We supply builders of packing machines, who will put this product at the end of their own lines.
We need a collaborative robot arm that stacks cartons on pallets, complete with stand and gripper.

1. Volume is 600 a year, at a middle price. The maker is a machine shop that also casts and welds; its mills finish precise bores only up to 100 mm across.
2. Load: 12 kg at the tool flange, gripper included, out to a reach of 1,300 mm. Loaded speed is at least 1 m/s, and set-down repeats within 0.5 mm.
3. Cartons measure at least 350 x 250 mm. Their tops lie 300 to 1,000 mm above the floor, up to 900 mm from the middle of the stand. Infeed conveyors slope by up to 15° in any direction.
4. Pallets are put down by hand truck, so the arm must find where they stand.
5. The stand goes between two pallets, in a gap 650 mm wide. The floor is concrete, may be drilled, and is out of level by up to 8 mm under the stand.
6. Some builders use their own frame. The arm alone must come off its stand and weigh no more than 40 kg, for two people to lift.
7. Our control cabinet supplies 48 V DC: 300 W on average, 1,500 W for 3 s. Compressed air comes at 5 bar.
8. People work beside it without a fence. It must stop when it touches someone, and show when it is live.
9. If power fails, the arm must hold its position and its carton. If the air supply fails, the carton must stay held for at least 5 s.
10. Service staff must be able to free any joint by hand with the power off.
11. Builders also fit tools of their own: the flange is ISO 9409-1-50-4-M6, with 24 V and 1 A beside it.
12. Protection is IP54, in an indoor packing hall.

# The design

**Where the shoulder must stand**

The sloping infeed settles the number of axes. A four-axis palletizer keeps its tool vertical and can't lay its gripper flat on a carton that leans 15°. I take six axes: base, shoulder, elbow and three in the wrist.

The lengths are 636.1 mm for the upper arm, 557.9 for the forearm and 106 for the wrist, which make 1,300 mm. With the tool pointing down, the cups hang 287 mm under the wrist axis. For carton tops at 1,000 mm the wrist is therefore at 1,287 mm. Bolted to the floor, the shoulder would be at 177 mm, and the arm would reach √(1194² − 1110²) + 106 = 546 mm forward, where 900 are asked. On a stand 600 mm high the shoulder is at 777 mm, and the same sum gives 1,186 mm. For the lowest cartons the wrist is then only 190 mm below the shoulder.

The upper arm lies 179 mm beside the base axis and the forearm 50 mm, so the forearm folds beside the upper arm and not into it.

**What the joints carry**

The payload alone asks 12 x 9.81 x 1.3 = 153 N m of the shoulder. With the arm's own mass I estimate 266 N m when the load hangs at the wrist's first axis, and 282 N m with the last 106 mm stretched out too. The elbow needs 125 and 141 N m.

Planetary gears would be cheaper, but three arc-minutes of play move the tool 1.1 mm at full reach. Strain wave gears have next to no play, and give 120:1 in a hollow unit 42 mm long. I hold the flexible spline and take the output from the rigid ring, so the motor makes 121 turns for one of the joint.

| | Needed at full reach | Lasting | Peak |
|---|---|---|---|
| Shoulder | 282 N m | 281 | 380 |
| Elbow | 141 N m | 132 | 175 |

The shoulder's motor gives 3.2 x 121 x 0.75 = 290 N m, so its gear sets the limit. The elbow's gives 1.75 x 101 x 0.75 = 133 N m. Neither joint can hold the full load at full stretch for ever, but both carry it through a move.

One joint size throughout would simplify spares. But gear and motor of the large size weigh 4.4 kg, against 0.7 kg for the small one. A single large unit at the flange would add 3.7 x 9.81 x 1.3 = 47 N m to a shoulder with nothing to spare. So there are three sizes: large in base and shoulder, medium in the elbow, small in the wrist.

Each joint has an encoder on the motor and another on the output. The second reads 19 bits, or 0.016 mm at 1,300 mm, and sees what the gear does under load.

**Holding without power**

A plain spring-applied brake needs a coil that lifts the whole clamping force, 215 N in the shoulder. I put a ratchet on the motor shaft and a sliding ring with four catches under it. The clamped part is a disc that carries the ring and slips when overloaded, so the coil only works against 1.5 N from small springs. The shoulder's disc slips at 3.0 N m, which is 363 N m at the joint; the elbow's at 1.5 N m, or 151 N m. Both exceed the load, the elbow's by only 7%, though friction in the gear helps to hold.

The price is free travel. A catch that comes up under a tooth must let it pass and wait for the next, up to 90° of motor angle, so the loaded tool can drop 90/121 = 0.74°, or 17 mm, before the shoulder catches. The elbow adds 90/101 = 0.89°, or 10 mm, and the wrist 2 mm: 29 mm in all at full reach. So the joints that carry weight need plain spring-applied brakes after all, which grip at any angle and hold well over the load even with a worn lining. Their coils, weight and hand release have to be worked out. On the ratchet brake the solenoid's pin stands out of its can, and with the cap off a finger frees the joint.

**Castings and seams**

Housings, base and elbow bend are A356 gravity die castings, all but the base round a sand core. At 600 a year a die pays, and machining these shapes from solid would turn most of the block into chips. The two arm tubes are sand cast, as dies for such long hollow pieces cost more than they save. The upper arm narrows from 140 to 105 mm with a 4.5 mm wall. Even the peak 380 N m gives only 380,000 / (π x 50.25² x 4.5) = 11 MPa in its slim part, so stiffness and casting set the wall.

The gear seats are 142 and 110 mm across in the two larger sizes, past the mills' 100 mm, and are turned. The wrist's 80 mm seats are bored on the mill.

Links join by a spigot in a collar, with radial countersunk screws. An outside flange with axial M4 screws would stand out some 8 mm all round, just where hands pass. The threads lie 0.06 mm off the countersinks, so the cones draw each spigot onto its shoulder. A rubber band covers the screws, and on turning seams its greased lip closes the gap.

**Stand**

The frame is welded from 75 x 4 mm square tube, with a 12 mm top plate. With arm and carton it weighs 119 kg, on feet 192 mm from the middle, which resist tipping with 119 x 9.81 x 0.192 = 224 N m. The level arm already asks 282, and 380 at its peak. Ballast for the difference would be 83 kg. Instead, two steel angles tie the lower side rails to the floor with four M10 anchors, in the open middle, which a drill reaches with the receiver cover off. Their slots give ±10 mm, so the feet are levelled first.

The arm's base has four M10 bolts, reached from above, and two dowels in a 12 mm pad. One dowel enters a hole and the other a slot, so the spread of their distance doesn't matter.

**Gripper and air**

Four 42 mm cups on sprung stems cover 164 x 296 mm. The ejector draws 40 l/min at most; if cardboard leaks 6 l/min, about 72 kPa of its 85 remain. That is 86.5 N a cup and 346 N in all, against 106 N for a 10.8 kg carton. When the base swings it, one row of cups bears 88 of its 173 N, tipping included. The gripper takes the other 1.2 kg of payload.

The main air valve is open without current and the vent valve shut, so a power cut keeps the vacuum. A 2 l receiver behind a non-return valve covers an air failure: 2 x (5 − 3) = 4 l at 28 l/min last about 8 s. A kinked or torn hose on the arm is not covered. For that the gripper needs a vacuum tank behind a non-return valve, to hold the carton for 5 s, and a second valve that opens it to the cups only when their vacuum drops, or each pick would wait until the tank is empty. Its volume has to be worked out from the leak, and its weight comes off the carton.

**Cables and hose**

Power, bus and camera coax run from board to board through the hollow joints. The last joint twists them 2,090° a metre, where the pairs bear 2,250 and the coax 2,220. That is a thin margin, and it takes torsion-rated cable, whose life at that twist has to be tested. The 6 mm air hose stays outside, where it can be changed without opening a seal. It is gripped on every link, so no bow crosses more than one joint.

**Assembly and service**

Each joint is built on the bench, then the arm grows from the base outward, with each cable plugged in as its joint goes on. The caps close the arm, and gripper and air hose follow. Behind each cap lie the servo board, the encoders and the brake pin.

**Check against the brief**

The model below doesn't yet have the changes that I call for here. All of them must be settled before release.

- Volume and maker: the processes suit 600 a year, and precise bores over 100 mm are turned. Price: not costed.
- 12 kg at 1,300 mm: met for moves, missed as an endless hold (elbow 141 against 132 N m, shoulder 282 against 281). In a long stop at full stretch the control must set the new brakes, which take the load off both motors. The shoulder's gear stays loaded, but it stands still then, and bears 459 N m in repeated peaks. What the brakes in elbow and wrist weigh still has to be added to these loads.
- Speed: met by calculation; the shoulder's 120°/s is 2.7 m/s at full reach, against 1. Repeatability: to be tested.
- Carton size, heights and slope: met. The cups' 164 x 296 mm fit on 250 x 350. The arm reaches 1,186 mm at the highest tops and more below, where 900 are asked, and a 15° lean shifts the wrist by only 287 x sin 15° = 74 mm.
- Finding pallets: a 5 megapixel camera sits beside the flange; to be tested.
- Gap: met, about 550 of 650 mm over the pallet stops and the main cable. Floor: met; for 8 mm out of level the feet adjust over 18 mm, and the angles' slots over 20.
- Arm mass: met, 33.3 kg, which leaves 6.7 for what the new brakes add; it unbolts from the stand.
- Supply: 48 V met. The shoulder at its lasting torque and full speed takes about 17.6 A, or 845 W, and the elbow 12.5 A. Together that is 1,445 W of the 1,500, so the control must hold the sum of all joints under 31 A. The arm at work already takes the 300 W average, so the new brakes' coils call for a slower cycle or savings elsewhere, to be worked out and then tested. Air: met, as the ejector is rated at the 5 bar supplied.
- Stop on contact: to be tested. Force is judged from motor current, without torque sensors, so gear friction hides light touches. Measured contact forces must set the top speed beside people; if that falls under 1 m/s, scanners must let the arm run faster only while nobody is near.
- Live signal: met by a light ring at the tool, except from one side, where the camera pod hides all but some 10 mm at each edge. A second lamp must cover that side.
- Power failure: the carton stays held while the air lasts; holding position is missed by about 29 mm of sag at full reach, after which the shoulder holds, but the elbow by only 7%, which a worn lining can use up. The new brakes must cure both. Air failure: about 8 s by calculation if the mains air fails, to be tested; missed if the hose on the arm kinks or tears.
- Freeing a joint: met with the ratchets, but open for the new brakes until their hand release is worked out. The cap must come off, the loaded shoulder takes about 17 N on the ratchet brake's pin, and the arm must be held by a second person.
- Flange and 24 V: met, with 1.5 A for the 1 A needed.
- IP54: to be tested.

Two weak spots remain. Near the ends of travel some hose bows bend tighter than the usual 30 mm, and the last may brush the wrist; their clips and lengths must be laid out anew. And the shoulder can swing the arm into the stand, which only the control's safety zones prevent. It needs hard stops, or the zones a proven safety rating.

design.py (build123d, millimetres) builds the pieces and their assembly, and ends with product, the parts list, where each made piece names the folder of its shop programs. Its other words: bodies: what moves as one, the first standing still; joins: how the copies of a body hold; joints: a tree, each at 0 in the pose drawn; couples: gears, screws, belts and cables; followers: pushed along until they touch; springs: their two ends; order: each copy with the way it comes from, and how far; show: about six seconds of the product at work; stands: false if it is held, hung or bolted down; mounted: what a wall, door or bench holds; yearly: how many are made in a year; spec: the ratings, loads, sizes and flows of such a product; drives: what moves each axis; tools: tool points with their payload; harnesses: wires and cables with their ends, holds and runs, cut to length. Part 1 of 5:

FILE: design.py
"""Six-axis collaborative palletizing arm (12 kg, 1300 mm) on a welded pedestal, with a suction gripper."""

import functools
import math
from dataclasses import dataclass

from build123d import *


# ---------------------------------------------------------------- axes and pose
SHOULDER_HEIGHT, UPPER_ARM, FOREARM = 165.2, 636.1, 557.9
WRIST_OFFSET, WRIST_STEP, FLANGE_REACH = 156.3, 106, 113.2
SWING, LEAN, ELBOW_ANGLE, WRIST_ROLL, TOOL_TURN = 32, 38, 66.5, 90, 0
WRIST_PITCH = 90 - LEAN - ELBOW_ANGLE  # keeps the tool upright
GLAND_BEARING = 135  # the way the main cable leaves the base

PITCH = {2: 0.4, 2.5: 0.45, 3: 0.5, 4: 0.7, 5: 0.8, 6: 1, 8: 1.25, 10: 1.5, 16: 2}
CLEARANCE = {2: 2.4, 3: 3.4, 4: 4.5, 5: 5.5, 6: 6.6, 8: 9, 10: 11, 16: 18}
LEAD = 0.4  # lead-in chamfer of seats and spigots
SLIP, SNUG, TIGHT = 0.02, 0.005, 0.015  # play of a slip fit and of a centring fit, and interference of a press fit, on the radius
BORED_R, MILLED_PLAY = 50, 0.05  # past the boring head, seats are turned; seam sockets are milled, and their spigots have more play
BAND_WALL, BAND_GRIP, SEAM_GAP = 1.5, 0.5, 0.5
HEAD_RIM, SINK_ROOM = {3: 0.2, 4: 0.3}, 0.9  # DIN 7991, and room for the countersink beside a shoulder
SEAM_DRAW = 0.06  # a spigot's threads lie so far short of the countersinks, so that the cones draw it onto its shoulder
KEY_PIN, KEY_PROUD, KEY_DEPTH, KEY_SLOT = (3, 8), 2.4, 3, 5  # the dowel that clocks a seam, and its slot in the collar
LIP_WIDTH, LIP_SQUEEZE, GASKET_SQUEEZE = 0.8, 0.2, {"large": 1.2, "medium": 0.8, "small": 0.8}  # seals are drawn into what they press on
UP, DOWN = (0, 0, 1), (0, 0, -1)
ON_FLOOR = (Align.CENTER, Align.CENTER, Align.MIN)


@dataclass(frozen=True)
class Seam:
    """A collar that takes a flange or a tube's spigot, with radial screws under a rubber band."""

    r: float  # outside of the link
    ring: float  # width of the bright ring; fixed seams have none
    band: float
    seat: float  # height of the shoulder inside
    screw: int  # thread, and the collar's wall
    screw_length: int
    screws: int
    turn: float = 0  # of its dowel, from that at the tube's other end

    height = property(lambda s: s.ring + s.band)
    collar = property(lambda s: s.r - BAND_WALL)
    bore = property(lambda s: s.collar - s.screw)
    spigot = property(lambda s: s.bore - (SLIP if s.bore <= BORED_R else MILLED_PLAY))
    throat = property(lambda s: s.bore - 3)
    screw_z = property(lambda s: max(s.ring, SINK_ROOM) + 1.1 * s.screw)
    angles = property(lambda s: spaced(s.screws, 180 / s.screws))


@dataclass(frozen=True)
class Circlip:
    """A flat wire retaining ring in a groove to DIN 471 or 472"""

    groove: float  # radius
    wall: float  # from the groove's floor; negative in a bore
    t: float

    slot = property(lambda c: c.t + 0.1)


@dataclass(frozen=True)
class Bearing:
    """A thin deep groove bearing of the motor shaft, with C3 clearance"""

    r: float
    width: float
    land: float  # outside of the inner ring
    shoulder: float  # bore of what the outer ring bears on
    circlip: Circlip


BEARING_6805, BEARING_6705 = Bearing(18.5, 7, 14.4, 16.5, Circlip(19.5, -3.2, 1.5)), Bearing(16, 4, 13.7, 15.1, Circlip(16.85, -2.2, 1.2))
SHAFT_CIRCLIP = Circlip(11.95, 1.7, 1.2)


@dataclass(frozen=True)
class Drive:
    """One size of joint. Z is its axis, toward the cap; X is the axis of its neck."""

    name: str
    seam: Seam
    out: float  # from the neck's axis to the output seam
    crown: float  # from the neck's axis to the top of the cap
    belly: float  # radii of the barrel: widest, and at the cap's edge
    top: float
    bevel: tuple  # width and drop of the cap's edge
    rim: tuple  # height of the slanted rim, far from the neck and at it
    crescent: tuple  # the same for the cap's lower edge
    cap_circle: float
    cap_angles: tuple
    cap_screw: int
    gear: int  # catalogue size of the strain wave gear; this and all below
    ratio: int
    gear_r: float
    gear_length: float
    pitch_r: float
    spline_r: float
    spline_length: float
    gear_screw: int
    gear_circle: float
    gear_screw_length: int
    output_circle: float
    output_screw_length: int
    stator_r: float
    shrink: float  # of the stator's seat, on the radius; 0.015 to 0.02 of it is left at 70 deg C
    air_gap_r: float
    stack: float
    end_turns: float
    deck: float  # the face under the bearing plate
    room: float  # radius of the room for brake and boards
    duct: float  # half the width of the cable way into the neck
    board_r: float
    rear: Bearing = BEARING_6805
    recess: float = 0  # in the web, round the front bearing's boss, for the winding's front end

    nose = property(lambda d: d.seam.height + SEAM_GAP - d.out)
    gear_face = property(lambda d: d.seam.height - PILOT - d.out)
    web_front = property(lambda d: d.gear_face + d.gear_length)
    web_back = property(lambda d: d.web_front + WEB)
    front_bearing = property(lambda d: d.web_back - BEARING_WIDTH + WAVE_WASHER)
    rear_shoulder = property(lambda d: d.deck + BEARING_SHOULDER)
    rear_bearing = property(lambda d: d.rear_shoulder - d.rear.width)
    race_front = property(lambda d: d.gear_face + d.spline_length + 2)
    race_r = property(lambda d: d.spline_r + 1.5)
    gear_seat = property(lambda d: d.gear_r + 2 * SNUG)
    stator_seat = property(lambda d: d.stator_r - d.shrink)
    winding_floor = property(lambda d: d.web_back - d.recess)
    stack_front = property(lambda d: d.winding_floor + 0.5 + d.end_turns)
    stack_back = property(lambda d: d.stack_front + d.stack)
    floor = property(lambda d: d.deck + 6.5)  # the underside of the brake disc
    plate_r = property(lambda d: d.room - 1.5)
    slot_x = property(lambda d: d.plate_r - CABLE_SLOT[1] + CABLE_SLOT[2])
    notch_x = property(lambda d: d.board_r - 10)
    cap_seat = property(lambda d: d.floor + BOARD_Z + BOARD_T + CAP_PILLAR if d.cap_screw == 3 else d.crown - 10)


PILOT, WEB = 1.5, 12  # depth of the gear's pilot in the output flange, and the wall between gear and motor
LARGE = Drive("large", Seam(73, 6, 11, 4, 4, 10, 16), out=100, crown=90, belly=76.5, top=72.5, bevel=(13, 5), rim=(27, 81), crescent=(44, 83),
              cap_circle=62, cap_angles=(45, 135, 225, 315), cap_screw=4,
              gear=32, ratio=120, gear_r=71, gear_length=42, pitch_r=40.5, spline_r=55, spline_length=14,
              gear_screw=5, gear_circle=66, gear_screw_length=35, output_circle=50, output_screw_length=35,
              stator_r=52, shrink=0.045, air_gap_r=31, stack=35, end_turns=8, deck=24, room=69, duct=24, board_r=52.5)
MEDIUM = Drive("medium", Seam(58, 5, 11, 4, 4, 10, 12), out=76, crown=79, belly=61, top=58.5, bevel=(11, 4), rim=(22, 68), crescent=(36, 70),
               cap_circle=49, cap_angles=(45, 135, 225, 315), cap_screw=4,
               gear=25, ratio=100, gear_r=55, gear_length=34, pitch_r=32, spline_r=42.5, spline_length=10,
               gear_screw=4, gear_circle=51, gear_screw_length=30, output_circle=38.5, output_screw_length=30,
               stator_r=42.5, shrink=0.04, air_gap_r=27.5, stack=24, end_turns=5, deck=18, room=55.5, duct=18, board_r=52.5, recess=4)
SMALL = Drive("small", Seam(42.5, 3, 8, 2, 3, 8, 8), out=59, crown=65, belly=45.3, top=43.2, bevel=(8, 3), rim=(15, 51), crescent=(27, 53),
              cap_circle=35.5, cap_angles=(60, 180, 300), cap_screw=3,
              gear=17, ratio=100, gear_r=40, gear_length=26.5, pitch_r=21.5, spline_r=30, spline_length=6.5,
              gear_screw=3, gear_circle=37, gear_screw_length=25, output_circle=27, output_screw_length=20,
              stator_r=30, shrink=0.03, air_gap_r=18.5, stack=11, end_turns=3.5, deck=10, room=41, duct=13, board_r=39.5, rear=BEARING_6705)
DRIVES = (LARGE, LARGE, MEDIUM, SMALL, SMALL, SMALL)
GEAR_SCREWS = 12

# Fixed seams at the ends of the two tubes, and each housing's neck: its length and its seam
UPPER_ROOT, UPPER_TIP = Seam(70, 0, 11, -4, 4, 10, 16), Seam(52.5, 0, 11, -4, 4, 10, 12)
FORE_ROOT, FORE_TIP = Seam(44, 0, 9, -4, 3, 8, 12), Seam(39, 0, 9, -4, 3, 8, 8, turn=180)
NECKS = ((79, LARGE.seam), (79, UPPER_ROOT), (66, UPPER_TIP), (68, FORE_TIP), *[(WRIST_STEP - SMALL.out, SMALL.seam)] * 2)
DUCT_FLOOR, JACKET, LEAD_NOTCH = -9, 4, 12  # the cable way beside the stator
CAP_WALL, CAP_DISH = 2.2, 0.8

# Elbow bend and tubes
ELBOW_DROP = NECKS[0][0] + LARGE.out - MEDIUM.out - (WRIST_OFFSET - WRIST_STEP)
ELBOW_REACH, ELBOW_STEP, ELBOW_KNEE = 76, 0.5, 8  # the knee: how tightly its straight flanks turn at the mitre
ELBOW_MITRE = ((59, 66, -8), (-34, 27, -92))  # the trapezium that the mitre fills: (x, half width, z) at the crook and at the outer corner
ELBOW_ROOM = ((51, 60, -15), (-30, 24, -88))  # the same for the room inside
UPPER_ROWS = ((UPPER_ROOT.r, NECKS[1][0] + UPPER_ROOT.height), (62.5, 135), (56.5, 205), (53.5, 310), (52.5, 440), (UPPER_TIP.r, UPPER_ARM - NECKS[2][0] - UPPER_TIP.height))
FORE_ROWS = ((FORE_ROOT.r, ELBOW_REACH + FORE_ROOT.height), (41, 150), (39.3, 240), (38.7, 360), (FORE_TIP.r, FOREARM - NECKS[3][0] - FORE_TIP.height))
UPPER_TUBE, FORE_TUBE = (UPPER_ROWS, 4.5, UPPER_ROOT, UPPER_TIP), (FORE_ROWS, 3.5, FORE_ROOT, FORE_TIP)  # walls

# Shaft, brake, encoders and board, alike in all joints; heights from the underside of the brake disc
BEARING_BORE, BEARING_R, BEARING_WIDTH, WAVE_WASHER = 12.5, BEARING_6805.r, BEARING_6805.width, 0.8
BEARING_SHOULDER, BEARING_MOUTH, BEARING_BOSS = 5, 3, 22.5  # the rear seat's floor over the deck, its length in front of the bearing, the radius of its boss
STATOR_KEY, STATOR_KEY_OUT, STATOR_KEY_DEPTH = (3, 14), 0.5, 16.5  # a round key: its axis outside the stator's back, its foot under the deck
SEAL_TRACK, SEAL_R, SEAL_WIDTH, WEB_EYE = 12, 16, 4, 15
JOURNAL, FLOATING_SEAT = BEARING_BORE + SNUG, BEARING_R + SNUG  # k5; H6 in front of the motor, M6 behind it
SHAFT_BORE, GENERATOR_SEAT, SHAFT_NECK, SHAFT_END, SHAFT_FLAT, ROTOR_SEAT = 10, 11, 12.4, 12, 11.3, 14
TUBE_R, TUBE_BORE, TUBE_SEAT, TUBE_TOP = 9, 7.5, 8.7, 26.9
TUBE_END, TUBE_BEARING_R, TUBE_BEARING_WIDTH, TUBE_BEARING_FLANGE = 8.5, 11.5, 4, (12.25, 0.8)  # F6703
PLATE_PILOT, PLATE_FLANGE, PLATE_TOP, PLATE_ANGLES = 2, 6, 1.7, (90, 210, 330)
CABLE_SLOT, TIE_POST_Y, TIE_POST = (22, 11, 4), 14.3, 10  # the slot's width, depth from the rim and corner
BRAKE_ANGLE, READER_ANGLE = 120, 240
DISC_R, DISC_BORE, DISC_RIM, DISC_HUB, DISC_T, DISC_PLAY, GROOVE_R, GROOVE_DEPTH = 27, 15, 1.2, 24.2, 4, 0.15, 22.9, 4.8
PRELOAD_BORE, PRELOAD_T, LUG_CIRCLE, LUG_ANGLES = 24.5, 2, 30.5, (35, 155, 275)
PIN_CIRCLE, GUIDE_ANGLES, GUIDE_D, GUIDE_HEAD = 21, (45, 135, 225, 315), 4, (3, 1.5)
RING_BORE, RING_R, RING_Z, RING_T, BRAKE_STROKE = 15.2, 26.5, 4.2, 2, 2.8
CATCH_ARC, CATCH_TOP, SLEEVE_WIDTH, SLEEVE_TOP = 17, 4.4, 6, 8
SPRING_WIRE, SPRING_D, SPRING_FREE, SPRING_COILS, SPRING_SEAT, SPRING_ANGLES = 0.2, 3, 9.5, 7, 1.5, (0, 90, 180, 270)
LEVER_Z, LEVER_T, FORK, FORK_TIP, EAR_GAP, EAR_WIDTH, EAR_HEIGHT, EAR_HOLE = RING_Z + RING_T, 2, (27.4, 30.7), (2, 25), 12.3, 4.5, 8.1, 2.04
PIVOT_X, PIVOT_Z, PIVOT_PIN, POST, POST_FOOT, POST_SCREWS, SOLENOID_X = -30, 11.8, (2, 20), (4, 12), 9.1, (-3.5, 3.5), 28.5
SOLENOID_R, SOLENOID_LENGTH, SOLENOID_THREAD, SOLENOID_NOSE = 6.5, 22, (12, 0.75), 5.5
RATCHET_Z, RATCHET_T, RATCHET_TEETH, RATCHET_ROOT, RATCHET_TIP, TOOTH_ARC = 9.4, 2.5, 4, 13.5, 17.5, 11
RATCHET_HUB, RATCHET_BORE, TOLERANCE_RING = 4.5, SHAFT_END + SLIP, (11.3, 5)  # the ring's groove in the shaft: radius and width
RATCHET_SEAT, RATCHET_TOP = RATCHET_Z - RATCHET_HUB, RATCHET_Z + RATCHET_T
TOLERANCE_Z = (RATCHET_SEAT + RATCHET_TOP - TOLERANCE_RING[1]) / 2
SHAFT_TOP = 16.7
PILLAR_CIRCLE, PILLAR_ANGLES = SMALL.cap_circle, SMALL.cap_angles
LOWER_PILLAR, UPPER_PILLAR, CAP_PILLAR = 18, 8, 8
SHELF_Z, SHELF_T, SHELF_R = PLATE_TOP + LOWER_PILLAR, 3, 39.5  # the encoder plate
TUBE_BEARING_Z = SHELF_Z - TUBE_BEARING_FLANGE[1]
READER_T, READER_GAP, READER_END, READER_SCREWS = 2.5, 0.5, 28, ((24, -5), (24, 5))
FEED_GRIP, TRUNK_GRIP, COAX_D = 4.4, 2.8, 0.81  # the grommet's hole in the board's eye, in J1 and J2 and from J3 on
BOARD_Z, BOARD_T, BOARD_EYE = SHELF_Z + SHELF_T + UPPER_PILLAR, 1.6, 8
SINK_X, SINK_WIDTH, SINK_LEG, SINK_TIP, SINK_SHELF, SINK_SCREWS = 1, 25, (-51.5, -40.5), -20, 2.7, 12  # the heat bridge under the switches of J1 to J3
GAP_PAD, SINK_COUNTERBORE = (SINK_WIDTH, 28, 2.5), (4, 4.2)
SINK_FOOT, SINK_TOP = LARGE.deck + PLATE_FLANGE - LARGE.floor, BOARD_Z - GAP_PAD[2]

# Base and pedestal
BASE_HEIGHT, CONE_R, CONE_BLEND, FOOT_R, FOOT_T, BASE_FLOOR = SHOULDER_HEIGHT - LARGE.out, 85, 3, 91, 9, 8
BOLT_CIRCLE, BOLT_SEAT, BOLT_ANGLES = 94, 8, (45, 135, 225, 315)
FOOT_CORNER, FOOT_DRAFT, SPOT_R, SPOT_BLEND = 15, 3, 12, 1  # the foot comes to a corner round each bolt, with a spot face
DOWEL_CIRCLE, DOWEL_ANGLES, DOWEL_DEPTH, DOWEL_FLOAT = 73, (90, 270), 8, 1  # the second dowel floats so far each way in its slot
GLAND_X, GLAND_Z, GLAND_BOSS = 97, 38, 17
EARTH_X, EARTH_Z = -48, 18
VIDEO_AT, VIDEO_FORK_X = (8, 36, BASE_FLOOR + 5), 34  # the camera's SMA pair on the floor, and where its lead joins the trunk
VIDEO_MOUNTS = {"plug": (-34, 33, 25), "jack": (39, 35, -10)}  # on the floor to each side of the pair: x, y and turn
ADAPTER_T = 12
STAND, STAND_TUBE, STAND_WALL, STAND_LOW, STAND_HIGH = 500, 75, 4, 108, 588
TOP_PLATE, TOP_T = 488, 12
POST_AT, OPENING = (STAND - STAND_TUBE) / 2, STAND - 2 * STAND_TUBE
FOOT_AT, CORNER_PLATE, CORNER_T, FOOT_PLATE, FOOT_PLATE_T, FOOT_BOLTS = 192, 106, 10, 100, 12, 74
PANEL_Z = (STAND_LOW + STAND_HIGH) / 2
PANEL_WIDTH, PANEL_FOOT, PANEL_TOP, PANEL_Y, SHEET_T = 342, 165, 428, -164, 2  # the front of the box over the air receiver, set back behind the posts
FIXING_LEVELS, FIXING_Y, FIXING_EYE, STAY_X, STAY_WIDTH = (255, 355), -197, 14, 143, 10  # two tabs on the left, two stays on the right
COVER_WIDTH, COVER_Y, COVER_FLANGE, COVER_SCREWS, COVER_HOLE = 376, (-160, 120), 25, (203, 100), 6
COVER_FOOT, COVER_MIDDLE = STAND_LOW + STAND_TUBE, sum(COVER_Y) / 2
OUTLET_AT, OUTLET_LEAN, OUTLET_HEIGHT, OUTLET_LENGTH, SWITCH_CABLE_D = (-42, 414), 17, 15, 38, 6  # the angled plug of the pressure switch's cable
CORNER_SCREW_Y, CORNER_LEVELS, POST_SCREW, STOP_Y, STOP_Z, STOP_OUT = -205, (PANEL_Z - 150, PANEL_Z + 150), (-200, 560), -232, 122, 18
# At full reach the load would tip the pedestal. Its floor anchors lie in the open middle of the frame, where a drill reaches them
ANCHOR, ANCHOR_T, ANCHOR_SPAN, ANCHOR_HOLE, ANCHOR_SLOT = (60, 140, 180), 6, 100, 35, 20  # an angle's foot, width and height
ANCHOR_Z = STAND_LOW + STAND_TUBE / 2
VALVE, VALVE_Z, VALVE_SCREWS, VALVE_COIL, VALVE_PORT = (48, 21, 32), 480, ((-14, 9), (14, -9)), 60, 32  # behind the rear left post
RECEIVER_R, RECEIVER_LENGTH, RECEIVER_X, RECEIVER_STRAP, RECEIVER_SCREWS = 55, 230, 61, (4, 30, 290), (-133, 133)  # under the cover's top
RECEIVER_INLET, RECEIVER_OUTLET = (RECEIVER_X, 105, 40), (RECEIVER_X, 72, -75)

# Tool module; z from the last seam, x toward the camera pod
FLANGE_FACE, TOOL_END, TOOL_BORE, LIGHT_WIDTH, LIGHT_SEAT = SMALL.out - FLANGE_REACH, -46, 32, 5, 40
TOOL_CIRCLE, TOOL_SCREWS, FLANGE_RIM = 36, 6, 4
LAMP_CIRCLE, LIGHT_PIPE, LIGHT_SLOT, LIGHT_PLAY = 27.9, 3, 4.4, 0.3
ISO_CIRCLE, ISO_RECESS, ISO_DEPTH, ISO_BOSS = 25, 15.75, 6, 31.5  # ISO 9409-1-50-4-M6
PORT_Z, PORT_FACE, PORT_LAND, BUTTON_ANGLES, SOCKET_ANGLES = -20, 41.5, 2, (270, 305), (190, 225)
IO_R, IO_CIRCLE, IO_PILLAR, TOOL_TIE_POST = 30.5, 21, 5, 20
IO_Z = TOOL_END + 1 + IO_PILLAR
POD_FLAT, POD_SEAM, POD_WALL, POD_NECK, POD_NECK_TOP = 39.5, -41, 2.4, 30, -14
POD_LEDGE, NECK_CORE, NECK_SQUEEZE = 1.2, (26, -38, -16.5), 0.5  # the land over the light ring; the bracket inside the neck's seal: width, from, to
FOAM, FOAM_GAP = 1, 0.7  # the flat gaskets, free and fitted
ISO_THREAD, ISO_DRILL, ISO_DOME = 9.5, 11, (3.8, 12.8)  # the M6 holes are blind: each ends in a boss of this radius and height over the face
HOOD_ROWS = ((POD_SEAM, 46, 97, 64), (-28, 46.3, 96, 63), (-16, 46.8, 92.5, 59.5), (-8, 47.8, 86.5, 53), (-3, 49.5, 79, 43))  # z, x from, x to, width
CUP_ROWS = ((POD_SEAM, 46, 97, 64), (-78, 46.8, 95.5, 62), (-115, 48, 92.5, 57))
SPINE, SPINE_WIDTH, POD_SCREWS, POD_DUCT_Z = (52, 59), 22, ((-9, -20), (9, -20), (-9, -35), (9, -35)), -27.5
POD_LIP, POD_REBATE = (1.2, 2), (0.95, 2 + FOAM_GAP)  # inset from the outside, and height
POD_BUTTONS, LENS_X, WINDOW_R = ((68, -8.5), (68, 8.5)), 74, 12
KEY_STRIP, KEY_STRIP_DEPTH = (33, 14), 0.5  # the sunken field round the pod's buttons
CAMERA, CAMERA_TOP, CAMERA_SCREWS = (29, 29, 36), -60, (-70, -88)

# Gripper; z from the tool flange
GRIP_X, GRIP_Y = 50, -30
GRIP_ADAPTER, SPACER, CARRIER, RAIL = (106, 88, 10), (40, 50, 16), (148, 90, 6), (20, 284, 20)
GRIP_HUB, GRIP_HUB_R, GRIP_CORNERS = 10, 31, (40, 30, 30, 8)  # the hub under the flange; the plate's corners from the pod's side round by the rear
GRIP_SKIN, GRIP_POCKETS, GRIP_COUNTERBORE, SPACER_BORE = 2, ((0, 0, 17), (51, 6, 19), (15, -41, 12)), (5.5, 8), 17  # pockets (x, y, radius) save payload
CARRIER_WINDOW, CARRIER_WINDOW_X, RAIL_WALL, RIVET_NUT = (30, 68), 36, 1.5, (7, 12)  # wall and rivet nuts
GRIP_SCREWS, RAIL_SPAN, RAIL_SCREWS, CUP_SPAN, PROBE_Y = (28, 34), 122, 60, 254, -55
ADAPTER_Z = -GRIP_HUB - GRIP_ADAPTER[2]
CARRIER_Z = ADAPTER_Z - SPACER[2] - CARRIER[2]
RAIL_Z = CARRIER_Z - RAIL[2]
STEM_STROKE, STEM_PORT, STEM_END, EJECTOR_TOP, MANIFOLD_END, MANIFOLD_PORT = 15, -80, -90, 48 - GRIP_HUB, -90, 5.5
STEM_THREAD, HOSE_D, SUPPLY_HOSE_D, MAIN_CABLE_D, CLIP_GRIP, CLIP_TAPE, STRAP = 27, 6, 8, 11, 0.1, 0.15, 1.2
CUP_NIPPLE, CUP_NECK, CUP_SCREW = 6, 6.5, 6
UPPER_TIE, FORE_TIE = (395, 52.7, 55), (265, 39.1, 90)  # along the tube, its radius there, the hose's angle round it
BARREL_CLIPS = {0: (-80, -35, 0), 1: (115, -25, -90), 4: (-110, -10, 175), 5: (98, 8, 78)}  # the hose's clips behind the joints: angle from the neck, height, and turn from the axis


# ---------------------------------------------------------------- features
def spaced(count, first=0.0):
    return tuple(first + k * 360 / count for k in range(count))


def polar(r, angle, z=0.0):
    return (r * math.cos(math.radians(angle)), r * math.sin(math.radians(angle)), z)


def corners(x, y):
    return [(i * x, j * y) for i, j in ((-1, -1), (1, -1), (1, 1), (-1, 1))]


@dataclass(frozen=True)
class Bore:
    """A drilled hole, which may be tapped, countersunk or reamed."""

    at: tuple
    along: tuple
    d: float
    depth: float
    thread: float = 0
    pitch: float = 0
    thread_depth: float = 0
    sink: float = 0
    reamed: bool = False

    def placed(self, place):
        at = (place * Pos(self.at)).position
        return Bore(**{**vars(self), "at": tuple(at), "along": tuple((place * Pos(self.at) * Pos(self.along)).position - at)})


def tapped(at, along, size, depth, pitch=None):
    pitch = pitch or PITCH[size]
    return Bore(at, along, round(size - pitch, 2), depth + 3 * pitch, size, pitch, depth)


def drilled(bores):
    """What the holes take away."""
    out = []
    for b in bores:
        plane = Plane(b.at, z_dir=b.along)
        mouth = [(b.sink / 2, 0), (b.d / 2, (b.sink - b.d) / 2)] if b.sink else [(b.d / 2, 0)]
        if b.thread:
            mouth = [(b.thread / 2, 0), (b.thread / 2, b.thread_depth), (b.d / 2, b.thread_depth)]
        out.append(plane * turned([(0, 0), *mouth, (b.d / 2, b.depth), (0, b.depth + 0.18 * b.d)]))
    return out


def half_section(points):
    """A face in the XZ plane from (radius, z) corners."""
    return Face(Wire.make_polygon([(r, 0, z) for r, z in points]))


def turned(points):
    return Solid.revolve(half_section(points), 360, Axis.Z)


def sleeve(bore, r, z0, z1):
    return [(bore, z0), (r, z0), (r, z1), (bore, z1)]


def eased(points):
    """Corners marked with a third value get a chamfer of that size."""
    out = []
    for before, here, after in zip([points[-1], *points], points, [*points[1:], points[0]]):
        for other in (before, after) if len(here) > 2 else ():
            share = here[2] / math.dist(here[:2], other[:2])
            out.append((here[0] + (other[0] - here[0]) * share, here[1] + (other[1] - here[1]) * share))
        if len(here) == 2:
            out.append(here)
    return out


def turned_piece(points, bores=()):
    with BuildPart() as piece:
        revolve(half_section(points), Axis.Z)
        if bores:
            add(drilled(bores), mode=Mode.SUBTRACT)
    return piece.part


def plate_piece(outline, thickness, bores=()):
    with BuildPart() as piece:
        extrude(outline, thickness, dir=UP)
        if bores:
            add(drilled(bores), mode=Mode.SUBTRACT)
    return piece.part


# ---------------------------------------------------------------- seams
def collar_section(seam):
    return eased([(0, 0), (seam.collar, 0), (seam.collar, seam.height, 0.3), (0, seam.height)])


def socket_section(seam):
    return [(0, seam.seat), (seam.bore, seam.seat), (seam.bore, seam.height - LEAD), (seam.bore + LEAD, seam.height), (0, seam.height)]


def collar_holes(seam):
    return [Bore(polar(seam.collar, a, seam.screw_z), polar(-1, a), CLEARANCE[seam.screw], seam.screw + 1, sink=2 * (seam.screw + HEAD_RIM[seam.screw])) for a in seam.angles]


def collar_cuts(place, seam):
    """The socket, the dowel's slot and the screws' holes."""
    width = KEY_PIN[0] + 2 * SLIP
    slot = Solid.make_box(seam.screw + 2, width, KEY_SLOT, Plane((seam.bore - 1, -width / 2, seam.height - KEY_SLOT)))
    return [place * turned(socket_section(seam)), place * slot, *drilled(h.placed(place) for h in collar_holes(seam))]


def spigot_holes(seam):
    wall = seam.bore - spigot_bore(seam)
    return [*(tapped(polar(seam.bore, a, seam.screw_z + SEAM_DRAW), polar(-1, a), seam.screw, wall + 2 * PITCH[seam.screw]) for a in seam.angles),
            Bore((seam.bore, 0, seam.height - KEY_DEPTH), (-1, 0, 0), KEY_PIN[0] - SLIP, wall + 1, reamed=True)]


def seam_screws(place, seam):
    return [place * Rot(0, 0, a) * Pos(seam.collar, 0, seam.screw_z + SEAM_DRAW) * Rot(0, 90, 0) for a in seam.angles]


def seam_dowel(place, seam):
    return place * Pos(seam.bore + KEY_PROUD, 0, seam.height - KEY_DEPTH) * Rot(0, -90, 0)


def seam_ring_section(seam):
    return eased([(seam.collar + SLIP, 0, 0.3), (seam.r + 0.5, 0, 0.5), (seam.r + 0.5, seam.ring), (seam.collar + SLIP, seam.ring)])


def make_seam_ring(seam):
    return turned_piece(seam_ring_section(seam))


def make_seam_band(seam):
    """On a turning seam, a greased lip closes the gap to the next housing."""
    bore, top = seam.collar - BAND_GRIP, seam.height + SEAM_GAP + LIP_SQUEEZE
    lip = [(seam.r, top), (seam.r - LIP_WIDTH, top), (seam.r - LIP_WIDTH, seam.height)] if seam.ring else [(seam.r, seam.height)]
    return turned_piece([(bore, seam.ring), (seam.r, seam.ring), *lip, (bore, seam.height)])


# ---------------------------------------------------------------- joint housings and caps
def barrel_radius(drive, z):
    """The barrel swells gently from its nose and narrows again to the cap's edge."""
    low, high = math.sqrt(drive.belly - drive.seam.r - 0.5), math.sqrt(drive.belly - drive.top)
    return drive.belly - ((low + high) * (z - drive.nose) / (drive.crown - drive.bevel[1] - drive.nose) - low) ** 2


@functools.cache
def barrel(drive, wall=0.0):
    """Housing, gasket and cap as one body, with the cap's bevel and its sunken middle."""
    edge, crown, brim = drive.crown - drive.bevel[1] - 0.8 * wall, drive.crown - wall, drive.top - drive.bevel[0]
    side = [(barrel_radius(drive, z) - wall, z) for z in (drive.nose, (drive.nose + edge) / 2, edge)]
    with BuildPart() as body:
        with BuildSketch(Plane.XZ) as section:
            with BuildLine():
                ThreePointArc(*side)
                Polyline(side[2], (brim, crown), (brim - 3, crown), (brim - 6, crown - CAP_DISH), (0, crown - CAP_DISH), (0, drive.nose), side[0])
            make_face()
            fillet(section.vertices().sort_by_distance((*side[2], 0))[0], 3 - wall)
        revolve(axis=Axis.Z)
    return body.part


def slant(drive, heights):
    far, near = heights
    return Plane((0, 0, (far + near) / 2), x_dir=(2 * drive.belly, 0, near - far), z_dir=(far - near, 0, 2 * drive.belly))


def neck_blend(drive, length, r, around=24, steps=6):
    """The neck, lofted from its round end into a saddle that sinks just under the barrel's skin."""
    rows = [[] for _ in range(steps + 1)]
    for angle in spaced(around, 90):
        y, z, _ = polar(1, angle)
        corner = Vector(math.sqrt(barrel_radius(drive, r * z) ** 2 - (r * y) ** 2), r * y, r * z)
        flare = (-drive.nose if z < 0 else drive.rim[1] - 2) - r - 0.5
        height = z * (r + (flare + 0.3 * r * y * y) * abs(z))
        saddle = Vector(polar(barrel_radius(drive, height) - 0.5, math.degrees(math.atan2(corner.Y, corner.X)) + 12 * y, height))
        for k, row in enumerate(rows):
            t = k / steps
            row.append(Vector(length, r * y, r * z) * (1 - t) ** 2 + corner * (2 * t * (1 - t)) + saddle * t * t)
    rows.append([Vector(-10, 0.7 * p.Y, 0.7 * p.Z) for p in rows[-1]])
    *wires, root = [Wire([Edge.make_spline(row, periodic=True, parameters=list(range(around + 1)))]) for row in rows]
    return Solid(Shell([Face(wires[0]), *Shell.make_loft(wires).faces(), *Shell.make_loft([wires[-1], root], True).faces(), Face(root)])).fix()


def neck_place(length):
    return Pos(length, 0, 0) * Rot(0, 90, 0)


@functools.cache
def housing_body(drive, length, seam):
    with BuildPart() as body:
        add(barrel(drive))
        add(neck_blend(drive, length, seam.r))
    return body.part


def housing_bores(drive):
    """Gear seat, seal and bearing seats, stator seat and the rear room"""
    d, gear, stator, bearing = drive, drive.gear_seat, drive.stator_seat, drive.web_back - BEARING_WIDTH
    boss = [(BEARING_BOSS, d.web_back), (BEARING_BOSS, d.winding_floor)] if d.recess else []
    return [(0, d.nose), (gear + LEAD, d.nose), (gear, d.nose + LEAD), (gear, d.web_front), (SEAL_R, d.web_front, LEAD), (SEAL_R, d.web_front + SEAL_WIDTH),
            (WEB_EYE, d.web_front + SEAL_WIDTH), (WEB_EYE, bearing), (FLOATING_SEAT, bearing), (FLOATING_SEAT, d.web_back, LEAD), *boss, (stator - 1.2, d.winding_floor),
            (stator - 1.2, d.stack_front), (stator, d.stack_front), (stator, d.deck, LEAD), (d.room, d.deck), (d.room, d.crown), (0, d.crown)]


def neck_hollow(drive, length, seam):
    """The cored room in the neck: the barrel's wall runs on through it, with a way for the cables beside the stator"""
    wall_r, start = drive.gear_r + 3, drive.stator_r + JACKET
    with BuildPart() as hollow:
        with BuildSketch(Plane.XY.offset(drive.deck)):
            Circle(wall_r)
            Rectangle(2 * math.sqrt(wall_r**2 - seam.throat**2) + 14, 2 * wall_r)
        extrude(amount=-200)
        with BuildSketch(Plane.XY.offset(DUCT_FLOOR)), Locations((start + 30, 0)):
            RectangleRounded(60, 2 * drive.duct, 4)
        extrude(amount=100, mode=Mode.SUBTRACT)
    return neck_place(0) * turned(sleeve(0, seam.throat, 0, length + seam.height + 5)) - hollow.part


def gear_screw_holes(drive):
    depth = drive.gear_screw_length - (drive.web_front - drive.race_front) + 2 * PITCH[drive.gear_screw]
    return [tapped(polar(drive.gear_circle, a, drive.web_front), UP, drive.gear_screw, depth) for a in spaced(GEAR_SCREWS, 15)]


def plate_angles(drive):
    return PLATE_ANGLES if drive is SMALL else drive.cap_angles


def deck_holes(drive):
    return [tapped(polar(drive.cap_circle, a, drive.deck), DOWN, drive.cap_screw, 2 * drive.cap_screw + 2) for a in plate_angles(drive)]


def stator_key_hole(drive):
    """Drilled before the stator's seat is cut; what is left of it reaches over half way round the key."""
    return Bore((-drive.stator_r - STATOR_KEY_OUT, 0, drive.deck), DOWN, STATOR_KEY[0] + 0.05, STATOR_KEY_DEPTH)


@functools.cache
def make_housing(drive, length, seam):
    neck = neck_place(length)
    with BuildPart() as housing:
        add(housing_body(drive, length, seam))
        split(bisect_by=slant(drive, drive.rim), keep=Keep.BOTTOM)
        add(neck * turned(collar_section(seam)))
        add(neck_hollow(drive, length, seam), mode=Mode.SUBTRACT)
        add(collar_cuts(neck, seam), mode=Mode.SUBTRACT)
        revolve(half_section(eased(housing_bores(drive))), Axis.Z, mode=Mode.SUBTRACT)
        with BuildSketch(Plane.XY.offset(drive.stack_back)), Locations((drive.stator_r, 0)):  # way out for the motor's leads
            SlotCenterToCenter(2 * JACKET, LEAD_NOTCH)
        extrude(amount=drive.deck - drive.stack_back, mode=Mode.SUBTRACT)
        add(drilled([*gear_screw_holes(drive), *deck_holes(drive), stator_key_hole(drive)]), mode=Mode.SUBTRACT)
    return housing.part


def cap_pockets(drive, wall=0.0):
    """Drafted pockets for the cap's screws, open to the rim."""
    with BuildPart() as pockets:
        with BuildSketch(Plane.XY.offset(drive.cap_seat + CAP_WALL - wall)), Locations([Rot(0, 0, a) * Pos(drive.cap_circle + 10, 0) for a in drive.cap_angles]):
            SlotCenterToCenter(20, 1.5 * drive.cap_screw + 2 + 1.5 * wall)
        extrude(amount=15, taper=-2)
    return pockets.part


def cap_body(drive, wall=0.0):
    return barrel(drive, wall) - cap_pockets(drive, wall)


def cap_holes(drive):
    r = CLEARANCE[drive.cap_screw] / 2
    return [Pos(polar(drive.cap_circle, a, drive.cap_seat)) * turned(sleeve(0, r, 0, CAP_WALL)) for a in drive.cap_angles]


def make_cap(drive):
    with BuildPart() as cap:
        add(cap_body(drive))
        split(bisect_by=slant(drive, drive.crescent), keep=Keep.TOP)
        add([cap_body(drive, CAP_WALL), *cap_holes(drive)], mode=Mode.SUBTRACT)
    return cap.part


def make_cap_gasket(drive):
    """The crescent of 40 Shore A between housing and cap; its lip centres it in the housing."""
    rim = slant(drive, drive.rim)
    with BuildPart() as gasket:
        add(barrel(drive))
        split(bisect_by=rim, keep=Keep.TOP)
        Cylinder(drive.room, drive.crown, align=ON_FLOOR)
        Cylinder(drive.room - 1.1, drive.crown, align=ON_FLOOR, mode=Mode.SUBTRACT)
        split(bisect_by=rim.offset(-2), keep=Keep.TOP)
        split(bisect_by=slant(drive, drive.crescent).offset(GASKET_SQUEEZE[drive.name]), keep=Keep.BOTTOM)
    return gasket.part


# ---------------------------------------------------------------- links
def tube_ends(rows, root, tip):
    return (Pos(0, 0, rows[0][1] - root.height), root), (Pos(0, 0, rows[-1][1] + tip.height) * Rot(180, 0, tip.turn), tip)


def flared(rows, before=(), after=()):
    """A round body whose side is one smooth curve through (radius, z) rows."""
    start, end = [*before, rows[0]], [rows[-1], *after]
    with BuildPart() as body:
        with BuildSketch(Plane.XZ):
            with BuildLine():
                Spline(*rows)
                Polyline(*end, (0, end[-1][1]), (0, start[0][1]), *start)
            make_face()
        revolve(axis=Axis.Z)
    return body.part


def spigot_bore(seam):
    return seam.collar - seam.screw_length - 1  # the screws' tips stay in the wall, away from the cables


def tube_hollow(rows, wall, root, tip, past=1.0):
    (r0, z0), (r1, z1) = rows[0], rows[-1]
    inside = [(r - wall, z) for r, z in rows[1:-1]] + [(r1 - wall, z1 - 35)]
    return flared(inside, [(spigot_bore(root), z0 - root.height + root.seat - past), (spigot_bore(root), z0 + 5)],
                  [(spigot_bore(tip), z1 - 5), (spigot_bore(tip), z1 + tip.height - tip.seat + past)])


def spigot_section(seam):
    return eased([(0, seam.seat + 0.2), (seam.spigot, seam.seat + 0.2, LEAD), (seam.spigot, seam.height), (0, seam.height)])

def make_link_tube(rows, wall, root, tip):
    with BuildPart() as tube:
        add(flared(rows))
        for place, seam in tube_ends(rows, root, tip):
            add(place * turned(spigot_section(seam)))
        add(tube_hollow(rows, wall, root, tip), mode=Mode.SUBTRACT)
        add(drilled([h.placed(place) for place, seam in tube_ends(rows, root, tip) for h in spigot_holes(seam)]), mode=Mode.SUBTRACT)
    return tube.part


ELBOW_ENDS = ((Location(), MEDIUM.seam), (Pos(0, 0, -ELBOW_DROP) * neck_place(ELBOW_REACH), FORE_ROOT))


@functools.cache
def elbow_body(hollow=False):
    """The bend, or the room in it. Its flanks run straight from each round end toward a mitre that narrows to the outer corner."""
    wide, narrow = (seam.throat if hollow else seam.r for _, seam in ELBOW_ENDS)
    sections = ([(side * wide, wide, 0) for side in (1, -1)], ELBOW_ROOM if hollow else ELBOW_MITRE, [(ELBOW_REACH, narrow, side * narrow - ELBOW_DROP) for side in (1, -1)])
    net = [[(x0, 0, z0), (x0, 2 * y0, z0), (x1, 2 * y1, z1), (x1, 0, z1)] for (x0, y0, z0), (x1, y1, z1) in sections]
    flank = Face.make_bezier_surface(net, [[w, w / 3, w / 3, w] for w in (1, ELBOW_KNEE, 1)])
    ends = [Face(Wire([rim, rim.mirror(Plane.XZ)])) for rim in (flank.edges().sort_by(axis)[-1] for axis in (Axis.Z, Axis.X))]
    return Solid(Shell([flank, flank.mirror(Plane.XZ), *ends])).fix()


def make_elbow_bend():
    with BuildPart() as bend:
        add(elbow_body())
        add(elbow_body(True), mode=Mode.SUBTRACT)
        for place, seam in ELBOW_ENDS:
            add(place * (turned(collar_section(seam)) - turned(sleeve(0, seam.throat + ELBOW_STEP, 0, seam.height))))
            add(collar_cuts(place, seam), mode=Mode.SUBTRACT)
    return bend.part


def foot_outline():
    """Round between the bolts, and drawn out along its tangents to a corner at each."""
    side = math.degrees(math.acos((FOOT_R - FOOT_CORNER) / BOLT_CIRCLE))
    with BuildSketch() as outline:
        with BuildLine():
            for a in BOLT_ANGLES:
                tip = [Vector(polar(BOLT_CIRCLE, a)) + polar(FOOT_CORNER, a + turn) for turn in (-side, 0, side)]
                Line(polar(FOOT_R, a - side), tip[0])
                ThreePointArc(*tip)
                Line(tip[2], polar(FOOT_R, a + side))
                ThreePointArc(*(polar(FOOT_R, a + turn) for turn in (side, 45, 90 - side)))
        make_face()
    return outline.sketch


def base_body(stock=0.0):
    """The cone on its four-cornered foot as it is cast, without its collar; stock lies on the earth boss."""
    seam = LARGE.seam
    with BuildPart() as base:
        with BuildSketch(Plane.YZ.offset(seam.throat)) as boss:
            Polygon((-GLAND_BOSS - 2, 0), (GLAND_BOSS + 2, 0), (GLAND_BOSS, GLAND_Z + GLAND_BOSS), (-GLAND_BOSS, GLAND_Z + GLAND_BOSS), align=None)
            fillet(boss.vertices().group_by(Axis.Y)[-1], GLAND_BOSS - 1)
        extrude(amount=GLAND_X + 4 - seam.throat)
        Cone(GLAND_X + 3, GLAND_X + 0.5, BASE_HEIGHT, align=ON_FLOOR, rotation=(0, 0, 180), mode=Mode.INTERSECT)
        extrude(foot_outline(), FOOT_T, dir=UP, taper=FOOT_DRAFT)
        with BuildSketch(Plane.XZ) as cone:
            Polygon((0, 1), (FOOT_R - 2, 1), (FOOT_R - 2, FOOT_T), (CONE_R, FOOT_T), (seam.r, BASE_HEIGHT), (0, BASE_HEIGHT), align=None)
            fillet(cone.vertices().sort_by_distance((CONE_R, FOOT_T, 0))[0], CONE_BLEND)
        revolve(axis=Axis.Z)
        with BuildSketch(Plane.XZ) as room:
            Polygon((0, BASE_FLOOR), (seam.throat - 2, BASE_FLOOR), (seam.throat, BASE_HEIGHT), (0, BASE_HEIGHT), align=None)
            fillet(room.vertices().sort_by_distance((seam.throat, BASE_FLOOR, 0))[0], 4)
        revolve(axis=Axis.Z, mode=Mode.SUBTRACT)
        with Locations((EARTH_X, 0, BASE_FLOOR)):
            Cone(9, 9 - 0.1 * (EARTH_Z + stock - BASE_FLOOR), EARTH_Z + stock - BASE_FLOOR, align=ON_FLOOR)
    return base.part


BASE_BOLT_HOLES = [Bore(polar(BOLT_CIRCLE, a), UP, CLEARANCE[10], BOLT_SEAT + 1) for a in BOLT_ANGLES]
BASE_DOWEL_HOLE = Bore(polar(DOWEL_CIRCLE, DOWEL_ANGLES[0]), UP, 6 + SLIP, DOWEL_DEPTH, reamed=True)
EARTH_HOLE = tapped((EARTH_X, 0, EARTH_Z), DOWN, 4, 9)
GLAND_HOLE = Bore((GLAND_X, 0, GLAND_Z), (-1, 0, 0), 18.5, 38, 20, 1.5, 14)
GLAND_SEAT = 14


def dowel_slot_outline():
    """The first dowel places the base by its hole. The second only clocks it, in a slot that points at the first."""
    with BuildSketch() as outline, Locations(Rot(0, 0, DOWEL_ANGLES[1]) * Pos(DOWEL_CIRCLE, 0)):
        SlotCenterToCenter(2 * DOWEL_FLOAT, 6 + 2 * SLIP)
    return outline.sketch


def make_base():
    top, seam = Pos(0, 0, BASE_HEIGHT), LARGE.seam
    with BuildPart() as base:
        add(base_body())
        add(top * (turned(collar_section(seam)) - turned(sleeve(0, seam.throat, 0, seam.height))))
        add(collar_cuts(top, seam), mode=Mode.SUBTRACT)
        with BuildPart(mode=Mode.SUBTRACT) as spots:
            with Locations([polar(BOLT_CIRCLE, a, BOLT_SEAT) for a in BOLT_ANGLES]):
                Cylinder(SPOT_R, BASE_HEIGHT, align=ON_FLOOR)
            fillet(spots.edges().group_by(Axis.Z)[0], SPOT_BLEND)
        with BuildSketch(Plane.YZ.offset(GLAND_X)), Locations((0, GLAND_Z)):
            Circle(GLAND_SEAT)
        extrude(amount=5, mode=Mode.SUBTRACT)
        extrude(dowel_slot_outline(), DOWEL_DEPTH, dir=UP, mode=Mode.SUBTRACT)
        add(drilled([*BASE_BOLT_HOLES, BASE_DOWEL_HOLE, EARTH_HOLE, GLAND_HOLE]), mode=Mode.SUBTRACT)
    return base.part


# ---------------------------------------------------------------- made pieces inside a joint
def output_flange_section(drive):
    seam, face = drive.seam, drive.seam.height - PILOT
    return eased([(TUBE_SEAT, seam.seat), (seam.spigot, seam.seat, LEAD), (seam.spigot, seam.height, LEAD),
                  (drive.spline_r + SLIP, seam.height, 0.3), (drive.spline_r + SLIP, face), (TUBE_SEAT, face)])


def output_flange_holes(drive):
    face = drive.seam.height - PILOT
    return [Bore(polar(drive.output_circle, a, face), DOWN, CLEARANCE[drive.gear_screw], face - drive.seam.seat + 0.5) for a in spaced(drive.seam.screws)]


def make_output_flange(drive):
    return turned_piece(output_flange_section(drive), output_flange_holes(drive) + spigot_holes(drive.seam))


def cable_tube_section(drive):
    front, shoulder, back = drive.seam.seat - drive.out, drive.floor + TUBE_BEARING_Z - 0.3, drive.floor + TUBE_TOP
    return eased([(TUBE_BORE, front), (TUBE_SEAT - SLIP, front, 0.3), (TUBE_SEAT - SLIP, drive.gear_face), (TUBE_R, drive.gear_face), (TUBE_R, shoulder),
                  (TUBE_END - SNUG, shoulder), (TUBE_END - SNUG, back, 0.3), (TUBE_BORE, back)])


def make_cable_tube(drive):
    return turned_piece(cable_tube_section(drive))


def motor_shaft_section(drive):
    """Each seat is larger than what its piece passes on the way, and a taper leads onto the seal's track and onto both journals."""
    d, front = drive, drive.gear_face + 1
    hub, rotor, land = front + d.spline_length + 2, d.front_bearing + BEARING_WIDTH, min(ROTOR_SEAT, d.rear.land)
    return eased([(SHAFT_BORE, front), (GENERATOR_SEAT + TIGHT, front, LEAD), (GENERATOR_SEAT + TIGHT, hub), (SEAL_TRACK - 0.5, hub), (SEAL_TRACK, hub + 2),
                  (SEAL_TRACK, d.front_bearing - 1.5), (JOURNAL, d.front_bearing), (JOURNAL, rotor), (ROTOR_SEAT - SLIP, rotor, LEAD), (ROTOR_SEAT - SLIP, d.stack_back),
                  (ROTOR_SEAT + 1, d.stack_back), (ROTOR_SEAT + 1, d.stack_back + 2), (land, d.stack_back + 2), (land, d.rear_bearing), (JOURNAL, d.rear_bearing),
                  (JOURNAL, d.rear_shoulder + 2), (SHAFT_NECK, d.rear_shoulder + 3), (SHAFT_NECK, d.floor + RATCHET_SEAT), (SHAFT_END, d.floor + RATCHET_SEAT),
                  (SHAFT_END, d.floor + SHAFT_TOP, LEAD), (SHAFT_BORE, d.floor + SHAFT_TOP)])


def shaft_grooves(drive):
    """For the retaining ring and the tolerance ring: radius, from, to."""
    (r, width), z = TOLERANCE_RING, drive.floor + TOLERANCE_Z
    flank = drive.rear_shoulder + SHAFT_CIRCLIP.t
    return [(SHAFT_CIRCLIP.groove, flank - SHAFT_CIRCLIP.slot, flank), (r, z, z + width)]


def make_motor_shaft(drive):
    with BuildPart() as shaft:
        revolve(half_section(motor_shaft_section(drive)), Axis.Z)
        for r, z0, z1 in shaft_grooves(drive):
            revolve(half_section(sleeve(r, ROTOR_SEAT, z0, z1)), Axis.Z, mode=Mode.SUBTRACT)
        with Locations((0, 0, drive.floor + RATCHET_TOP)), GridLocations(2 * SHAFT_FLAT + 4, 0, 2, 1):  # one flat for the encoder ring's screw, one for balance
            Box(4, 20, 10, align=ON_FLOOR, mode=Mode.SUBTRACT)
    return shaft.part


def bearing_plate_section(drive):
    d, low, top, pilot = drive, drive.deck - PLATE_PILOT, drive.floor + PLATE_TOP, drive.stator_seat - 2 * SNUG
    seat, mouth = d.rear.r - SNUG, d.rear_bearing - BEARING_MOUTH
    boss = [(BEARING_BOSS, mouth, LEAD), (BEARING_BOSS, low)] if mouth < low else []
    rim = [(d.plate_r, top, LEAD)] if d is SMALL else [(d.plate_r, d.deck + PLATE_FLANGE, LEAD), (SHELF_R, d.deck + PLATE_FLANGE), (SHELF_R, top, LEAD)]
    return eased([(seat, mouth, 0.3), *boss, (pilot, low, LEAD), (pilot, d.deck), (d.plate_r, d.deck), *rim, (DISC_R + DISC_PLAY, top), (DISC_R + DISC_PLAY, d.floor - DISC_PLAY),
                  (d.rear.shoulder, d.floor - DISC_PLAY), (d.rear.shoulder, d.rear_shoulder), (seat, d.rear_shoulder)])


def plate_groove(drive):
    """Each ring of the rear bearing lies between a shoulder and a retaining ring, so the wave generator's thrust (240 N at J2's peak) is held both ways, hot or cold."""
    ring = drive.rear.circlip
    return (ring.groove, drive.rear_bearing - ring.t, drive.rear_bearing - ring.t + ring.slot)


def plate_seat(drive):
    return drive.floor + PLATE_TOP if drive is SMALL else drive.deck + PLATE_FLANGE


SINK_POINTS = [(SINK_X + side * SINK_SCREWS / 2, sum(SINK_LEG) / 2) for side in (-1, 1)]


def bearing_plate_holes(drive):
    top, past = drive.floor + PLATE_TOP, PLATE_FLANGE + PLATE_PILOT + 2
    blind = 5.3 if drive is SMALL else 6  # in the wrists these holes end over the face that seats on the housing
    return [*(Bore((x, y, plate_seat(drive)), DOWN, 3.3, past, 4, PITCH[4], past) for x, y in SINK_POINTS if drive is not SMALL),
            *(Bore(polar(drive.cap_circle, a, plate_seat(drive)), DOWN, CLEARANCE[drive.cap_screw], plate_seat(drive) - drive.deck + 0.5) for a in plate_angles(drive)),
            tapped((drive.slot_x, TIE_POST_Y, plate_seat(drive)), DOWN, 3, plate_seat(drive) - drive.deck + 1),
            *(tapped(polar(PILLAR_CIRCLE, a, top), DOWN, 3, blind) for a in PILLAR_ANGLES), *(tapped(polar(LUG_CIRCLE, a, top), DOWN, 3, blind) for a in LUG_ANGLES)]


def make_bearing_plate(drive):
    with BuildPart() as plate:
        revolve(half_section(bearing_plate_section(drive)), Axis.Z)
        revolve(half_section(sleeve(0, *plate_groove(drive))), Axis.Z, mode=Mode.SUBTRACT)
        revolve(half_section(sleeve(GROOVE_R, DISC_R + DISC_PLAY, drive.floor - GROOVE_DEPTH, drive.floor)), Axis.Z, mode=Mode.SUBTRACT)  # for the wave spring
        with BuildSketch(), Locations((drive.plate_r, 0)):  # the cables pass here with their plugs, and are tied to a post beside it
            RectangleRounded(2 * CABLE_SLOT[1], CABLE_SLOT[0], CABLE_SLOT[2])
        extrude(amount=drive.crown, mode=Mode.SUBTRACT)
        add(drilled(bearing_plate_holes(drive)), mode=Mode.SUBTRACT)
    return plate.part


# The wave spring presses the disc's rim on a lining with 215 N (J2), 110 N (J3) or 36 N (J1, wrists), and the disc slips at 3.0, 1.5 or 0.5 N m: 1.7 times what the
# full load turns back through the gear. With the gear's friction a stop loads J2, J3 and the wrists with 470, 200 and 65 N m, 0.6 of what a gear bears for a moment.
# The spring is squeezed 5.5 mm, so 0.25 mm of scatter changes this by 5%. J1 carries no weight: it slips at 80 N m, and stops the carton at 0.27 g, in 0.5 s.
BRAKE_DISC_SECTION = eased([(DISC_BORE, 0), (DISC_R, 0), (DISC_R, DISC_RIM), (DISC_HUB, DISC_RIM), (DISC_HUB, DISC_T, 0.3), (DISC_BORE, DISC_T)])
BRAKE_DISC_HOLES = [*(Bore(polar(PIN_CIRCLE, a, DISC_T), DOWN, GUIDE_D - SLIP, DISC_T + 2, reamed=True) for a in GUIDE_ANGLES),
                    *(Bore(polar(PIN_CIRCLE, a, DISC_T), DOWN, SPRING_D + 0.2, DISC_T - SPRING_SEAT) for a in SPRING_ANGLES)]


def make_brake_disc():
    return turned_piece(BRAKE_DISC_SECTION, BRAKE_DISC_HOLES)


def preload_plate_outline():
    with BuildSketch() as outline:
        Circle(DISC_R + 1.5)
        with Locations([Rot(0, 0, a) * Pos(LUG_CIRCLE - 3, 0) for a in LUG_ANGLES]):
            SlotCenterToCenter(6, 7.5)
        Circle(PRELOAD_BORE, mode=Mode.SUBTRACT)
        with Locations([polar(LUG_CIRCLE, a) for a in LUG_ANGLES]):
            Circle(CLEARANCE[3] / 2, mode=Mode.SUBTRACT)
    return outline.sketch


def make_preload_plate():
    return plate_piece(preload_plate_outline(), PRELOAD_T)


SLEEVE_IN, SLEEVE_OUT = PIN_CIRCLE - SLEEVE_WIDTH / 2, PIN_CIRCLE + SLEEVE_WIDTH / 2
SLIDING_RING_SECTION = [(RING_BORE, 0), (RING_R, 0), (RING_R, RING_T), (SLEEVE_OUT, RING_T), (SLEEVE_OUT, SLEEVE_TOP), (SLEEVE_IN, SLEEVE_TOP), (SLEEVE_IN, CATCH_TOP), (RING_BORE, CATCH_TOP)]
SLIDING_RING_HOLES = [Bore(polar(PIN_CIRCLE, a, SLEEVE_TOP), DOWN, GUIDE_D + 0.2, SLEEVE_TOP + 0.5) for a in GUIDE_ANGLES]
CATCH_GAP = 360 / len(GUIDE_ANGLES) - CATCH_ARC


def make_sliding_ring():
    """Four catches meet the four teeth at once, so the disc takes no side force. Each is the foot of a guide sleeve, and is struck within that sleeve's length.
    They stand 0.8 clear of the ratchet when released and 2 deep in it when set."""
    with BuildPart() as ring:
        revolve(half_section(SLIDING_RING_SECTION), Axis.Z)
        with BuildSketch(Plane.XY.offset(RING_T)), PolarLocations(0, len(GUIDE_ANGLES)):
            Polygon(*(polar(r, side * CATCH_GAP / 2)[:2] for r, side in ((5, -1), (40, -1), (40, 1), (5, 1))), align=None)
        extrude(amount=SLEEVE_TOP, mode=Mode.SUBTRACT)
        add(drilled(SLIDING_RING_HOLES), mode=Mode.SUBTRACT)
    return ring.part


def ratchet_outline():
    """The flanks are radial."""
    with BuildSketch() as outline:
        Circle(RATCHET_ROOT)
        with PolarLocations(0, RATCHET_TEETH):
            Polygon(*(polar(r, side * TOOTH_ARC / 2)[:2] for r, side in ((SHAFT_END, -1), (RATCHET_TIP, -1), (RATCHET_TIP, 1), (SHAFT_END, 1))), align=None)
        fillet([v for v in outline.vertices() if abs(v.X * v.Y) > 1 and math.hypot(v.X, v.Y) < RING_BORE], 2.1)
        fillet([v for v in outline.vertices() if math.hypot(v.X, v.Y) > RATCHET_TIP - 0.1], 0.5)
    return outline.sketch


RATCHET_HUB_SECTION = eased([(RATCHET_BORE, -RATCHET_HUB, 0.2), (RATCHET_ROOT, -RATCHET_HUB), (RATCHET_ROOT, RATCHET_T), (RATCHET_BORE, RATCHET_T)])


def make_ratchet():
    """Its hub sits on a tolerance ring, which slips at 6 N m, twice the strongest brake. When the brake falls at speed only the ratchet's own 0.07 J strike the catches,
    and the tolerance ring then runs sliding ring and disc up in 3 ms. A guide pin takes 300 N of that, and yields at 1080 N."""
    with BuildPart() as ratchet:
        extrude(ratchet_outline(), RATCHET_T, dir=UP)
        Hole(RATCHET_BORE)
        revolve(half_section(RATCHET_HUB_SECTION), Axis.Z)
    return ratchet.part


EAR_ROOT, LEVER_RATIO = EAR_GAP / 2 + 2 * LEVER_T, (SOLENOID_X - PIVOT_X) / (FORK_TIP[0] - PIVOT_X)


def lever_outline():
    """The solenoid pushes on the fork's bow. Its two arms reach round the sliding ring to the pivot, and press on it half way, 1 mm outside the sweep of its sleeves and pins.
    The ring moves 0.55 of the plunger's way, so the plunger may end 1.4 short or 0.35 long."""
    inner, outer = FORK
    side = [(PIVOT_X - EAR_WIDTH / 2, EAR_ROOT + 3), polar(outer - 0.1, 128)[:2]]
    with BuildSketch() as outline:
        Circle(outer)
        Polygon(*((x, -y) for x, y in side), *reversed(side), align=None)
        Circle(inner, mode=Mode.SUBTRACT)
        with Locations((FORK_TIP[0], 0)), GridLocations(0, 2 * FORK_TIP[1] + 4, 1, 2):
            Rectangle(3, 4, align=(Align.MIN, Align.CENTER))
        Rectangle(40, 2 * EAR_ROOT, align=(Align.MAX, Align.CENTER), mode=Mode.SUBTRACT)
    return outline.sketch


LEVER_HOLE = Bore((PIVOT_X, EAR_GAP / 2 + LEVER_T, PIVOT_Z - LEVER_Z), (0, -1, 0), EAR_HOLE, EAR_GAP + 2 * LEVER_T + 2, reamed=True)


def make_brake_lever():
    with BuildPart() as lever:
        with BuildSketch(Plane.YZ.offset(PIVOT_X)):
            with Locations((EAR_GAP / 2, 0)):
                RectangleRounded(20, 20, 2 * LEVER_T, align=Align.MIN)
            with Locations((EAR_GAP / 2 + LEVER_T, LEVER_T)):
                RectangleRounded(20, 20, LEVER_T, align=Align.MIN, mode=Mode.SUBTRACT)
            Rectangle(EAR_ROOT, EAR_HEIGHT, align=Align.MIN, mode=Mode.INTERSECT)
        extrude(amount=EAR_WIDTH / 2, both=True)
        mirror(about=Plane.XZ)
        extrude(lever_outline(), LEVER_T, dir=UP)
        add(drilled([LEVER_HOLE]), mode=Mode.SUBTRACT)
    return lever.part


PIVOT_POST_HOLES = [*(tapped((0, y, SHELF_Z), DOWN, 2, 4) for y in POST_SCREWS), Bore((0, POST[1] / 2, PIVOT_Z), (0, -1, 0), PIVOT_PIN[0] - SLIP, POST[1] + 2, reamed=True)]


def make_pivot_post():
    with BuildPart() as post:
        with BuildSketch(Plane.XY.offset(POST_FOOT)):
            Rectangle(*POST)
        extrude(amount=SHELF_Z - POST_FOOT)
        add(drilled(PIVOT_POST_HOLES), mode=Mode.SUBTRACT)
    return post.part


def encoder_plate_outline():
    with BuildSketch() as outline:
        Circle(SHELF_R)
        with Locations(Pos(SHELF_R, 0), Rot(0, 0, READER_ANGLE) * Pos(SHELF_R + 2, 0)):  # ways for the cables
            RectangleRounded(25, 26, 3, mode=Mode.SUBTRACT)
        with Locations([polar(PILLAR_CIRCLE, a) for a in PILLAR_ANGLES]):
            Circle(CLEARANCE[3] / 2, mode=Mode.SUBTRACT)
    return outline.sketch
